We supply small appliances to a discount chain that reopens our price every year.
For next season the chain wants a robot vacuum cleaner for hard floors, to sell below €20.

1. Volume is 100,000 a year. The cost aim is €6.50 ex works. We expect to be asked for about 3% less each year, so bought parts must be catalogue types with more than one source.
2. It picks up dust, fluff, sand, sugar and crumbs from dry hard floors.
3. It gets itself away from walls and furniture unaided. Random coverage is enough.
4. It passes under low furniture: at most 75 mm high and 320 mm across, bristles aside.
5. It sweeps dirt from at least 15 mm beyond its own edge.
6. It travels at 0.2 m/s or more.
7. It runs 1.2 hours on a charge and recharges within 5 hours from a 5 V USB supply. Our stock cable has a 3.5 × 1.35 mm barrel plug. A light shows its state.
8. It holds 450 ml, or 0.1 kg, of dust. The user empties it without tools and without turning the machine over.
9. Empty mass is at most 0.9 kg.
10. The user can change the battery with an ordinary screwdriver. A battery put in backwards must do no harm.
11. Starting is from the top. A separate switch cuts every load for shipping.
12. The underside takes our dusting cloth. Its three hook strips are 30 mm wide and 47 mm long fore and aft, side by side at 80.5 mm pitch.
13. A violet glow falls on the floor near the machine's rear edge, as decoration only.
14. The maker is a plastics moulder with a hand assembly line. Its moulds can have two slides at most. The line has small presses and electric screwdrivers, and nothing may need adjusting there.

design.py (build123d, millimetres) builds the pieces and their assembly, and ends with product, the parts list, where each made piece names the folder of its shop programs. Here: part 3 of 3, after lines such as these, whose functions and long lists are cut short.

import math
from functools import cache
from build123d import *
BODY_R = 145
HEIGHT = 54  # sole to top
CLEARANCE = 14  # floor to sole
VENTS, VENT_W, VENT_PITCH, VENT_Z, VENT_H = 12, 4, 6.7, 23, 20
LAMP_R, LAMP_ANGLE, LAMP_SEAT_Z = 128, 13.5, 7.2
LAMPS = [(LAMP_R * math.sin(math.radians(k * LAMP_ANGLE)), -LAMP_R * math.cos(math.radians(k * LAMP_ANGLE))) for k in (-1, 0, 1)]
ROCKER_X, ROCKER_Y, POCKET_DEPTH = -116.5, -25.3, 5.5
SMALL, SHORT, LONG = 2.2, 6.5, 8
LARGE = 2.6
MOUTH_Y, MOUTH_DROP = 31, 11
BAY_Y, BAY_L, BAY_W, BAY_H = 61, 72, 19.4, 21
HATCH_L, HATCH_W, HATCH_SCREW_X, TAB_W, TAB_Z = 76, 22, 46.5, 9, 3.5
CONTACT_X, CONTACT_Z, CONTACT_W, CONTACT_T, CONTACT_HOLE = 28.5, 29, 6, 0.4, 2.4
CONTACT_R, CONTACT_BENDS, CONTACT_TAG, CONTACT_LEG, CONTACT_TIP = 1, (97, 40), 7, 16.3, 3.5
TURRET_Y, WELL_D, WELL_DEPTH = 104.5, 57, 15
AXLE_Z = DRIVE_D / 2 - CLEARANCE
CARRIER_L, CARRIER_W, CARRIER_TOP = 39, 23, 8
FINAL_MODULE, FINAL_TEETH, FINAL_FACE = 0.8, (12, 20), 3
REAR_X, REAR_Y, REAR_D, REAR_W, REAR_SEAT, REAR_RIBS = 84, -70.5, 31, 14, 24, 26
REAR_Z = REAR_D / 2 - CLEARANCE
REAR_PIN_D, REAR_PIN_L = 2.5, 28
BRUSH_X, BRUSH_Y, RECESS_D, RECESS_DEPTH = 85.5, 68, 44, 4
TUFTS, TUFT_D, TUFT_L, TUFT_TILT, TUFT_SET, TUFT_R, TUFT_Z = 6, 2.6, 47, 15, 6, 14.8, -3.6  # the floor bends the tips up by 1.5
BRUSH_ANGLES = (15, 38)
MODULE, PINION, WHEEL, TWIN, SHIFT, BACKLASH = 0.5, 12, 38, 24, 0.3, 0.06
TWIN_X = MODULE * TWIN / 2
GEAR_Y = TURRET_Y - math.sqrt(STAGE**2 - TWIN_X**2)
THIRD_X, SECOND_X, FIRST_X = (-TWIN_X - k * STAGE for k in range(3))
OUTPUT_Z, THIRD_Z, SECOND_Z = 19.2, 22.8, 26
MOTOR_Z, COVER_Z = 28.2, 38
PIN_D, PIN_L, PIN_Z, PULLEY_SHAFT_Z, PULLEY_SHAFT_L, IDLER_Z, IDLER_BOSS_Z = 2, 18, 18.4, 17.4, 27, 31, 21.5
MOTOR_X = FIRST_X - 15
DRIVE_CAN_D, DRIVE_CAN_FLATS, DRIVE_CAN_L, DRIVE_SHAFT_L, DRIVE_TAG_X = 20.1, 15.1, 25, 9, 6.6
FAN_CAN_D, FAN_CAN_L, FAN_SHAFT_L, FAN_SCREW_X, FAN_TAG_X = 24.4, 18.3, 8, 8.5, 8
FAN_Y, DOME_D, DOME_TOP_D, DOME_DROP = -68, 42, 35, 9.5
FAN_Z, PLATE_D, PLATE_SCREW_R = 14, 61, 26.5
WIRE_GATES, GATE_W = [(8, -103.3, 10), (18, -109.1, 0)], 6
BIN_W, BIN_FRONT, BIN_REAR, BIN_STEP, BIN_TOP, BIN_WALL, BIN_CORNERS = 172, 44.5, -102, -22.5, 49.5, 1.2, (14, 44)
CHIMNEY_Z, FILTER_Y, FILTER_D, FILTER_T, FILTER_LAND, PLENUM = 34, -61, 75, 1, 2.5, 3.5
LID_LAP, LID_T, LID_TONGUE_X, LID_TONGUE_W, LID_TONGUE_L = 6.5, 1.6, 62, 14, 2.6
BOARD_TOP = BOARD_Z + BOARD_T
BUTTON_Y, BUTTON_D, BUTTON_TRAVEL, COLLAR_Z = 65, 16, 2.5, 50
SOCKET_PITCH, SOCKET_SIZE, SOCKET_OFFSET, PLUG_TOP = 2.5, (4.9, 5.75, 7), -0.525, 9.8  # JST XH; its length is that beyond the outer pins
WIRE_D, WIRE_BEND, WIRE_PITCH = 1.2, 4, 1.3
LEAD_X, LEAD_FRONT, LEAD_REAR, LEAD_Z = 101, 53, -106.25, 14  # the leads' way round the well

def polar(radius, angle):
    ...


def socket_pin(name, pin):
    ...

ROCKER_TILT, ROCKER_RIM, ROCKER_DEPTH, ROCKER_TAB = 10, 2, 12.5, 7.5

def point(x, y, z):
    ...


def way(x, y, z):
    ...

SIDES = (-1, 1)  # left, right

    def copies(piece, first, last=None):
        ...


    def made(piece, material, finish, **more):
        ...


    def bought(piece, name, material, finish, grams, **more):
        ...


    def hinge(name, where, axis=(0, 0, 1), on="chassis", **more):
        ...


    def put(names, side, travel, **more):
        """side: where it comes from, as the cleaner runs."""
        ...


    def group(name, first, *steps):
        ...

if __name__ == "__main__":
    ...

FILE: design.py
    def wire(colour, *corners):
        """A lead along straight runs with round bends."""
        corners = [Vector(corner) for corner in corners]
        runs = [(b - a).normalized() for a, b in zip(corners, corners[1:])]
        spots = [(corners[0], runs[0])]
        for corner, before, after in zip(corners[1:], runs, runs[1:]):
            lead = WIRE_BEND * math.tan(math.radians(before.get_angle(after)) / 2)
            spots += [(corner - before * lead, before)] * ((corner - before * lead - spots[-1][0]).length > 0.5) + [(corner + after * lead, after)]
        spots += [(corners[-1], runs[-1])] * ((corners[-1] - spots[-1][0]).length > 0.01)
        return {"d": WIRE_D, "finish": f"{colour} plastic", "through": [["chassis", point(*spot), way(*run)] for spot, run in spots]}

    def plugged(name, side, x, y, rise=4.1):
        """The last corners of a lead: up at x, y, over, and down into its plug, at pin 1 (side -1) or 2."""
        top, pin = BOARD_TOP + PLUG_TOP, socket_pin(name, 1 if side < 0 else 2)
        return (x, y, top + rise), (*pin, top + rise), (*pin, top)

    def lamp_leg(lamp, side, z=LAMP_SEAT_Z + 4.6):
        return LAMPS[lamp][0], LAMPS[lamp][1] + side * 1.25, z

    def pair(route):
        return [wire("red", *route(-1)), wire("black", *route(1))]

    def behind(x, off, z):
        """From a gate of the blower, along the rear of the well to its right side; off: outward from the pair's middle."""
        return (x, LEAD_REAR - off, z), (54, LEAD_REAR - off, z), (LEAD_X + off, -93 - off, z + LEAD_Z - FLOOR_Z)

    def beside(side, off, z, end):
        """Along one side of the well and its front, to x = end."""
        return (side * (LEAD_X + off), 38 + 0.4 * off, z), (side * (86 + 0.4 * off), LEAD_FRONT + off, z), (side * end, LEAD_FRONT + off, z)

    TAG_Z, FLOOR_Z, CELL_TAG, LAMP_TOP = FAN_Z - FAN_CAN_L - 1.6, 4, CONTACT_X + 2 - CONTACT_TAG, LAMP_SEAT_Z + 9
    ROCKER_TAG_Z, DRIVE_TAG = POCKET_DEPTH + ROCKER_DEPTH + ROCKER_TAB, MOTOR_X - DRIVE_CAN_L - 3
    CONTACT_EDGE, TAG_LEVEL, ROCKER_TAG_Y = BAY_Y + CONTACT_W / 2, CONTACT_Z + CONTACT_T / 2, ROCKER_Y - 3.5
    HALF, UPPER, FAN_GATE, LAMP_GATE = WIRE_PITCH / 2, 1.6, WIRE_GATES[0][0], WIRE_GATES[1][0]

    # Rails: USB 5 V, 0.5 A, from the charging socket through a resettable fuse, a diode and a transistor that shuts above 6.5 V to the charger.
    # Cell 3.7 V, 1.1 A running and 3.3 A for a moment at the start, through a 2.5 A slow fuse, the protection, the rocker (the stop: it cuts
    # all loads) and the transistor that the start switch turns on. That drops out, and stays out, at 3.2 V or when the charging plug goes in.
    # Leads, 24 AWG, each pair on a keyed 3 A plug: cell - Plug-1; fan motor 0.5 A (1.5 A stalled) - Plug-2; floor lamps 15 mA - Plug-3;
    # drive motor 0.6 A (2.5 A stalled) - Plug-4; rocker - Rocker plug-1, the only one with three poles.
    # Red is plus and lies on pin 1 of every plug; with it the impeller turns anticlockwise seen from the inlet, and the brushes sweep inward.
    # Each motor has a resettable fuse: 0.75 A for the drive motor, 0.6 A for the fan motor. There are no brakes, encoders or sensors.
    # The long leads run in guides round the outside of the bin's well, and all rise well behind the belts.
    cables = [
        wire("red", (CELL_TAG, CONTACT_EDGE, TAG_LEVEL), (CELL_TAG, 73.5, TAG_LEVEL), (3, 78.8, TAG_LEVEL), *plugged("cell", -1, 3, 78.8, 5.5)),
        wire("black", (-CELL_TAG, CONTACT_EDGE, TAG_LEVEL), (-CELL_TAG, 73.5, TAG_LEVEL), (0, 77.4, TAG_LEVEL), *plugged("cell", 1, 0, 77.4)),
        *pair(lambda s: [(-s * FAN_TAG_X, FAN_Y - 1, TAG_Z), (-s * FAN_TAG_X, FAN_Y - 11.2, TAG_Z), (-s * FAN_TAG_X, FAN_Y - 11.8, FLOOR_Z), (FAN_GATE - s * HALF, -93, FLOOR_Z), *behind(FAN_GATE - s * HALF, s * HALF, FLOOR_Z), *beside(1, s * HALF, LEAD_Z, 43), *plugged("fan", s, 43, LEAD_FRONT + s * HALF)]),
        *pair(lambda s: [lamp_leg(2, s), lamp_leg(2, s, LAMP_TOP + 5), (LAMP_GATE + s * HALF, -120, LAMP_TOP + 5), (LAMP_GATE + s * HALF, -120, FLOOR_Z + UPPER), *behind(LAMP_GATE + s * HALF, s * HALF, FLOOR_Z + UPPER), *beside(1, s * HALF, LEAD_Z + UPPER, 54), (46, 61 + s, 26), *plugged("lamps", s, 46, 61 + s)]),
        *[lead for k in (0, 1) for lead in pair(lambda s: [lamp_leg(k, s), lamp_leg(k, s, LAMP_TOP), lamp_leg(k + 1, s, LAMP_TOP), lamp_leg(k + 1, s)])],
        *pair(lambda s: [(DRIVE_TAG, GEAR_Y + s * DRIVE_TAG_X, MOTOR_Z), (DRIVE_TAG - 5.2 - s, GEAR_Y + s * DRIVE_TAG_X, MOTOR_Z), (DRIVE_TAG - 5.2 - s, 78 - s, MOTOR_Z), (-62, 59 - s, MOTOR_Z), (-46, 59 - s, MOTOR_Z), *plugged("drive", s, -46, 59 - s)]),
        *pair(lambda s: [(ROCKER_X, ROCKER_TAG_Y + s * 3.5, ROCKER_TAG_Z), (ROCKER_X, ROCKER_TAG_Y + s * 3.5, 31), (-LEAD_X - s * HALF, ROCKER_TAG_Y + s * 3.5, 31), (-LEAD_X - s * HALF, ROCKER_TAG_Y + s * 3.5, LEAD_Z), *beside(-1, s * HALF, LEAD_Z, 44), *plugged("rocker", s, -44, LEAD_FRONT + s * HALF)]),
    ]

    ABOVE, BELOW, FRONT, REAR, LEFT, RIGHT = (0, 0, 1), (0, 0, -1), (0, 1, 0), (0, -1, 0), (-1, 0, 0), (1, 0, 0)
    BLACK, GLOSS, WHITE, ACETAL = "#303134 plastic", "#121214 plastic", "#d9d8d2 plastic", "acetal (POM)"
    DRIVE_MOTOR, FAN_MOTOR = "small brushed DC motor 130, 3.7 V, 15000 rpm", "small brushed DC motor 320, 3.7 V 1.8 W, 11000 rpm, knurled shaft"
    ROCKER_SWITCH, START_SWITCH = "snap-in rocker switch KCD1, red, 21 x 15, 1-pole, 6 A", "PCB latching push switch 8.5 x 8.5, self-locking"
    STEP = -WHEEL / PINION

    product = {
        "name": "Slim robot vacuum cleaner",
        "yearly": 100000,
        "pieces": {
            **made("Base", "ABS", BLACK),
            **made("Shell", "ABS", WHITE),
            **made("Lid", "ABS", WHITE),
            **made("Hatch", "ABS", "white plastic"),
            **made("Mouth liner", "ABS", GLOSS),
            **made("Button", "ABS", "grey plastic"),
            **made("Light guide", "PS", "clear"),
            **made("Wheel frame", "ABS", GLOSS),
            **made("Rear hub", "PP", GLOSS),
            **made("Rear tyre", "TPE", "black rubber"),
            **made("Turret carrier", "ABS", GLOSS),
            **made("Axle cap", "ABS", GLOSS),
            **made("Axle", "cold-heading steel C10C", "nickel"),
            **made("Axle pinion", ACETAL, "white plastic"),
            **made("Drive hub", "PP", GLOSS),
            **made("Drive tyre", "TPE", "black rubber"),
            **made("Turret gear", ACETAL, "white plastic"),
            **made("Spindle", "cold-heading steel C10C", "nickel"),
            **made("Gearbox case", "PA6", BLACK),
            **made("Gearbox cover", "PA6", BLACK),
            **made("Output gear", ACETAL, "white plastic"),
            **made("First gear", ACETAL, "white plastic"),
            **made("Cluster gear", ACETAL, "white plastic"),
            **made("Pulley shaft", "cold-heading steel C10C", "nickel"),
            **made("Idler shaft", "cold-heading steel C10C", "nickel"),
            **made("Pulley gear", ACETAL, "white plastic"),
            **made("Motor pinion", ACETAL, "white plastic"),
            **made("Brush pulley", ACETAL, "black plastic"),
            **made("Brush shaft", ACETAL, "white plastic"),
            **made("Brush hub", "ABS", GLOSS),
            **made("Motor plate", "ABS", BLACK),
            **made("Impeller", "PP", "#e4e6e8 plastic"),
            **made("Blower cover", "ABS", BLACK),
            **made("Bin", "PP", "#9aa0a6 plastic"),
            **made("Bin cover", "PP", "#9aa0a6 plastic"),
            **made("Filter", "felt", "white felt"),  # polypropylene needle felt
            **made("Filter ring", "PP", "#9aa0a6 plastic"),
            **made("Mouth gasket", "foam", "dark grey foam"),  # closed-cell EPDM sponge
            **made("Blower gasket", "foam", "dark grey foam"),  # closed-cell EPDM sponge
            **made("Cell contact", "phosphor bronze", "nickel", flexible=True),
            **made("Plus contact", "brass C260", "nickel"),
            **made("Board", "FR4", "green"),
            **bought("Drive motor", DRIVE_MOTOR, "steel", "zinc steel", 16.6),
            **bought("Drive motor shaft", DRIVE_MOTOR, "steel", "steel", 0.27),
            **bought("Fan motor", FAN_MOTOR, "steel", "zinc steel", 28, threads=[{"male": False, "d": 2, "pitch": 0.4, "from": [side * FAN_SCREW_X, 0, 0], "to": [side * FAN_SCREW_X, 0, -3]} for side in SIDES]),
            **bought("Fan motor shaft", FAN_MOTOR, "steel", "steel", 0.24),
            **bought("Belt", "round drive belt 1.5 mm, endless, 200 long", "polyurethane", "#d8d8d0 rubber", 0.43, flexible=True),
            **bought("Tuft", f"nylon bristle tuft {TUFT_D} x {TUFT_L}, 0.15 mm filament", "nylon", "black plastic", 0.2, flexible=True),  # cut from bought filament
            **bought("Cell", "lithium-ion cell 18650, button top, 3.7 V, 2000 mAh", "steel", "blue plastic", 44),
            **bought("Start switch", START_SWITCH, "pa66", "black plastic", 0.97),
            **bought("Start switch stem", START_SWITCH, "pom", "white plastic", 0.13),
            **bought("Charging socket", "DC barrel socket 3.5 x 1.35, upright, for boards, with break contact, 1 A", "pbt", "black plastic", 1),
            **bought("Socket", "JST XH header B2B-XH-A, 2-pole, 3 A", "pa66", "white plastic", 0.25),
            **bought("Plug", "JST XH plug XHP-2 with crimp contacts, 2-pole, 3 A", "pa66", "white plastic", 0.2),
            **bought("Rocker socket", "JST XH header B3B-XH-A, 3-pole, 3 A", "pa66", "white plastic", 0.35),
            **bought("Rocker plug", "JST XH plug XHP-3 with crimp contacts, 3-pole, 3 A", "pa66", "white plastic", 0.25),
            **bought("Rocker switch", ROCKER_SWITCH, "pa66", "black plastic", 2.8),
            **bought("Rocker", ROCKER_SWITCH, "pa66", "#c4282c plastic", 0.9),
            "Floor lamp": {"bought": "LED 5", "finish": "clear"},
            "Rear pin": {"bought": f"ISO2338 {REAR_PIN_D}x{REAR_PIN_L}"},
            "Gear pin": {"bought": f"ISO2338 {PIN_D}x{PIN_L}"},
            "Large screw": {"bought": f"TAPPING {LARGE}x{LONG}"},
            "Long screw": {"bought": f"TAPPING {SMALL}x{LONG}"},
            "Small screw": {"bought": f"TAPPING {SMALL}x{SHORT}"},
            "Motor screw": {"bought": "ISO7045 M2x4"},  # with a locking patch on the thread
        },
        "bodies": {
            "chassis": ["Base-1"],
            "turret": ["Turret carrier-1", "Axle cap-1", *copies("Long screw", 1, 2)],
            "drive axle": ["Axle-1", "Axle pinion-1", *copies("Drive hub", 1, 2), *copies("Drive tyre", 1, 2)],
            "spindle": ["Spindle-1", "Turret gear-1", "Output gear-1"],
            "third shaft": ["Pulley shaft-1", "Cluster gear-2", "Pulley gear-1"],
            "second shaft": ["Cluster gear-1"],
            "first shaft": ["First gear-1"],
            "drive rotor": ["Drive motor shaft-1", "Motor pinion-1"],
            "idler": ["Idler shaft-1", "Pulley gear-2"],
            **{f"{side} brush": [f"Brush shaft-{k}", f"Brush pulley-{k}", f"Brush hub-{k}", f"Long screw-{k + 2}", f"Small screw-{k + 15}", *copies("Tuft", TUFTS * (k - 1) + 1, TUFTS * k)] for k, side in ((1, "left"), (2, "right"))},
            **{f"{side} rear wheel": [f"Rear hub-{k}", f"Rear tyre-{k}"] for k, side in ((1, "left"), (2, "right"))},
            "impeller": ["Fan motor shaft-1", "Impeller-1"],
            "rocker": ["Rocker-1"],
            "button": ["Start switch stem-1", "Button-1"],
        },
        "joins": [
            ["Lid-1", "Shell-1", "snap"],
            ["Light guide-1", "Shell-1", "glue"],
            ["Button-1", "Start switch stem-1", "press"],
            ["Rocker switch-1", "Base-1", "snap"],
            ["Bin-1", "Shell-1", "snap"],
            ["Bin cover-1", "Bin-1", "snap"],
            ["Filter ring-1", "Bin-1", "snap"],
            ["Filter-1", "Filter ring-1", "weld"],  # ultrasonic
            ["Mouth gasket-1", "Mouth liner-1", "glue"],  # self-adhesive
            ["Blower gasket-1", "Blower cover-1", "glue"],  # self-adhesive
            ["Impeller-1", "Fan motor shaft-1", "press"],
            ["Motor pinion-1", "Drive motor shaft-1", "press"],
            *[[copy, "Gearbox case-1", "press"] for copy in copies("Gear pin", 1, 2)],
            ["Cluster gear-2", "Pulley shaft-1", "press"],
            ["Pulley gear-1", "Pulley shaft-1", "press"],
            ["Pulley gear-2", "Idler shaft-1", "press"],
            ["Output gear-1", "Spindle-1", "press"],
            ["Turret gear-1", "Spindle-1", "press"],
            ["Axle pinion-1", "Axle-1", "press"],
            *[[f"Drive hub-{k}", "Axle-1", "press"] for k in (1, 2)],
            *[[f"{wheel} tyre-{k}", f"{wheel} hub-{k}", "press"] for wheel in ("Drive", "Rear") for k in (1, 2)],  # stretched over the rib
            *[[copy, "Base-1", "glue"] for copy in copies("Floor lamp", 1, 3)],
            *[[f"Tuft-{k + 1}", f"Brush hub-{k // TUFTS + 1}", "glue"] for k in range(2 * TUFTS)],
            *[[copy, "Board-1", "solder"] for copy in ["Start switch-1", "Charging socket-1", *copies("Socket", 1, 4), "Rocker socket-1"]],
            *[[f"Plug-{k}", f"Socket-{k}", "press"] for k in range(1, 5)],  # held by their contacts and a friction lock
            ["Rocker plug-1", "Rocker socket-1", "press"],
        ],

        "joints": [
            # The turret swivels freely on the spindle. The tyres' grip holds its heading up to a pull of 1 N; at a wall one tyre slips and it swings round.
            # The robot's weight bears on it through the roof of the well, not through the spindle
            hinge("spindle", (0, TURRET_Y, OUTPUT_Z)),
            hinge("turret", (0, TURRET_Y, CARRIER_TOP), on="spindle"),
            hinge("drive axle", (0, TURRET_Y, AXLE_Z), FRONT, on="turret"),
            hinge("third shaft", (THIRD_X, GEAR_Y, THIRD_Z)),
            hinge("second shaft", (SECOND_X, GEAR_Y, SECOND_Z)),
            hinge("first shaft", (FIRST_X, GEAR_Y, MOTOR_Z)),
            hinge("drive rotor", (MOTOR_X, GEAR_Y, MOTOR_Z), LEFT),
            hinge("idler", (TWIN_X, GEAR_Y, COVER_Z)),
            hinge("left brush", (-BRUSH_X, BRUSH_Y, RECESS_DEPTH)),
            hinge("right brush", (BRUSH_X, BRUSH_Y, RECESS_DEPTH)),
            hinge("left rear wheel", (-REAR_X, REAR_Y, REAR_Z), RIGHT),
            hinge("right rear wheel", (REAR_X, REAR_Y, REAR_Z), RIGHT),
            hinge("impeller", (0, FAN_Y, FAN_Z)),
            hinge("rocker", (ROCKER_X, ROCKER_Y, POCKET_DEPTH - ROCKER_RIM / 2), RIGHT, range=[0, 2 * ROCKER_TILT], holds_by=["Rocker-1", "Rocker switch-1"]),
            {"name": "button", "type": "slide", "on": "chassis", "moves": "button", "at": point(0, BUTTON_Y, HEIGHT), "axis": way(*BELOW), "range": [0, BUTTON_TRAVEL], "holds_by": ["Start switch stem-1", "Start switch-1"]},
        ],
        "couples": [
            {"follows": "drive axle", "drive": "turret", "ratio": FINAL_TEETH[1] / FINAL_TEETH[0], "between": ["Axle pinion-1", "Turret gear-1"], "planet": True},
            {"follows": "third shaft", "drive": "spindle", "ratio": STEP, "between": ["Cluster gear-2", "Output gear-1"]},
            {"follows": "second shaft", "drive": "third shaft", "ratio": STEP, "between": ["Cluster gear-1", "Cluster gear-2"]},
            {"follows": "first shaft", "drive": "second shaft", "ratio": STEP, "between": ["First gear-1", "Cluster gear-1"]},
            {"follows": "drive rotor", "drive": "first shaft", "ratio": STEP, "between": ["Motor pinion-1", "First gear-1"]},
            {"follows": "idler", "drive": "third shaft", "ratio": -1, "between": ["Pulley gear-2", "Pulley gear-1"]},
            {"follows": "left brush", "drive": "third shaft", "between": ["Brush pulley-1", "Pulley gear-1"], "belt": "Belt-1"},
            {"follows": "right brush", "drive": "idler", "between": ["Brush pulley-2", "Pulley gear-2"], "belt": "Belt-2"},
        ],
        # One motor turns the spindle at 119 rpm, and with it the wheels at 199 rpm (0.27 m/s) and both brushes at 189 rpm.
        # Wheels and brushes share the spindle's rating; tyres and belts slip before the motor stalls.
        "drives": [
            {"joint": "spindle", "by": ["Drive motor-1", "Drive motor shaft-1"], "rated": 0.045, "peak": 0.28, "speed": 716},
            {"joint": "impeller", "by": ["Fan motor-1", "Fan motor shaft-1"], "rated": 0.001, "peak": 0.005, "speed": 54000},
        ],
        "tools": [{"on": "Bin-1", "at": point(0, 0, CHIMNEY_Z), "payload_kg": 0.1}],
        "cables": cables,
        "order": [
            {"put": ["Base-1"]},
            group(
                "gearbox",
                "Gearbox case-1",
                put(copies("Gear pin", 1, 2), ABOVE, 20),
                group("output", "Spindle-1", put("Output gear-1", ABOVE, 22)),
                put("@output", ABOVE, 38),
                group("third", "Pulley shaft-1", put("Cluster gear-2", BELOW, 12)),
                put("@third", ABOVE, 24),
                put("Idler shaft-1", ABOVE, 30),
                put("Cluster gear-1", ABOVE, 30),
                group("motor", ["Drive motor-1", "Drive motor shaft-1"], put("Motor pinion-1", RIGHT, 10)),
                put("@motor", ABOVE, 30),
                put("First gear-1", ABOVE, 30),
                put("Gearbox cover-1", ABOVE, 25),
                put(copies("Long screw", 5, 7), ABOVE, 25),
                put("Pulley gear-1", ABOVE, 10),
                put("Pulley gear-2", ABOVE, 10),
            ),
            put("@gearbox", ABOVE, 45),
            put(copies("Large screw", 7, 9), ABOVE, 30),
            put("Turret carrier-1", BELOW, 30),
            put("Turret gear-1", BELOW, 20),
            *[group(f"drive wheel {k}", f"Drive hub-{k}", put(f"Drive tyre-{k}", side, 12)) for k, side in ((1, REAR), (2, FRONT))],
            group("axle", "Axle-1", put("Axle pinion-1", FRONT, 18), put("@drive wheel 1", REAR, 12), put("@drive wheel 2", FRONT, 12)),
            put("@axle", BELOW, 30),
            put("Axle cap-1", BELOW, 20),
            put(copies("Long screw", 1, 2), BELOW, 20),
            put(copies("Brush shaft", 1, 2), BELOW, 60),
            put(copies("Brush pulley", 1, 2), ABOVE, 10),
            put(copies("Small screw", 16, 17), ABOVE, 12),
            {"put": copies("Belt", 1, 2), "in_place": "wound"},  # endless, stretched 6 % over the pulleys
            *[group(f"rear wheel {k}", f"Rear hub-{k}", put(f"Rear tyre-{k}", RIGHT, 18), put(f"Rear pin-{k}", RIGHT, 26)) for k in (1, 2)],
            put("@rear wheel 1", BELOW, 35),
            put("@rear wheel 2", BELOW, 35),
            put(copies("Wheel frame", 1, 2), BELOW, 22),
            put(copies("Small screw", 12, 15), ABOVE, 50),
            put(["Rocker switch-1", "Rocker-1"], BELOW, 42),
            put(copies("Floor lamp", 1, 3), ABOVE, 50),
            put(["Cell contact-1", "Plus contact-1"], ABOVE, 40),
            put(copies("Small screw", 5, 6), ABOVE, 30),
            group("fan", "Motor plate-1", put(["Fan motor-1", "Fan motor shaft-1"], BELOW, 12), put(copies("Motor screw", 1, 2), ABOVE, 12), put("Impeller-1", ABOVE, 12)),
            put("@fan", ABOVE, 55),
            put(copies("Small screw", 9, 11), ABOVE, 40),
            put("Blower cover-1", ABOVE, 40),
            put(copies("Large screw", 10, 13), ABOVE, 40),
            put("Mouth liner-1", ABOVE, 60),
            put(copies("Small screw", 2, 4), ABOVE, 50),
            group("board", "Board-1", put(["Start switch-1", "Start switch stem-1"], ABOVE, 6), put(["Charging socket-1", *copies("Socket", 1, 4), "Rocker socket-1"], ABOVE, 6)),
            put("@board", ABOVE, 20),
            put(copies("Small screw", 7, 8), ABOVE, 25),
            put([*copies("Plug", 1, 4), "Rocker plug-1"], ABOVE, 15),
            put("Button-1", ABOVE, 8),
            put(["Mouth gasket-1", "Blower gasket-1"], ABOVE, 50),
            group("shell", "Shell-1", put("Light guide-1", BELOW, 50)),
            put("@shell", ABOVE, 50),
            put(copies("Large screw", 1, 6), BELOW, 50),
            put("Cell-1", BELOW, 36),
            {"put": ["Hatch-1"], "turn": {"at": point(-HATCH_L / 2, BAY_Y, 0), "axis": way(*FRONT), "angle": 14}, "path": [way(4, 0, -1), way(0, 0, -20)]},
            put("Small screw-1", BELOW, 25),
            group("filter", "Filter ring-1", put("Filter-1", BELOW, 10)),
            group("bin", "Bin-1", put("@filter", ABOVE, 18), put("Bin cover-1", ABOVE, 18)),
            put("@bin", ABOVE, 48),
            {"put": ["Lid-1"], "turn": {"at": point(0, BIN_FRONT + LID_LAP, HEIGHT - LID_T), "axis": way(*LEFT), "angle": 7}, "path": [way(0, -3, 0.2), way(0, 0, 20)]},
            *[
                group(f"brush {k + 1}", f"Brush hub-{k + 1}", *[put(f"Tuft-{TUFTS * k + n + 1}", (*polar(1, math.radians(angle + n * 360 / TUFTS)), -math.tan(math.radians(TUFT_TILT))), 10) for n in range(TUFTS)])
                for k, angle in enumerate(BRUSH_ANGLES)
            ],
            put("@brush 1", BELOW, 18),
            put("@brush 2", BELOW, 18),
            put(copies("Long screw", 3, 4), BELOW, 18),
        ],
        "show": [
            {"move": {"rocker": 2 * ROCKER_TILT, "button": 1.5}, "seconds": 0.6},
            {"light": True, "seconds": 0.2},
            {"move": {"spindle": 270, "impeller": 2160}, "seconds": 1.2, "steady": True},
            {"move": {"spindle": 630, "turret": -360, "impeller": 5040, "left rear wheel": -500, "right rear wheel": -500}, "seconds": 1.6, "steady": True},
            {"move": {"spindle": 810, "turret": -360, "impeller": 6480}, "seconds": 0.8, "steady": True},
            {"move": {"spindle": 1170, "turret": -720, "impeller": 9360, "left rear wheel": 0, "right rear wheel": 0}, "seconds": 1.6, "steady": True},
        ],
        "spec": {
            "size": [None, 2 * BODY_R, HEIGHT + CLEARANCE],  # on its wheels, without the bristles
            "grams": 700,
            "volts": 3.7,
            "watts": 3.9,
            "run_hours": 1.2,
            "flows": [{"of": "air", "bar": 0.003, "in": point(0, MOUTH_Y, 2 - MOUTH_DROP), "out": point(VENT_PITCH / 2, 1 - BODY_R, VENT_Z), "bore": 3}],
        },
    }
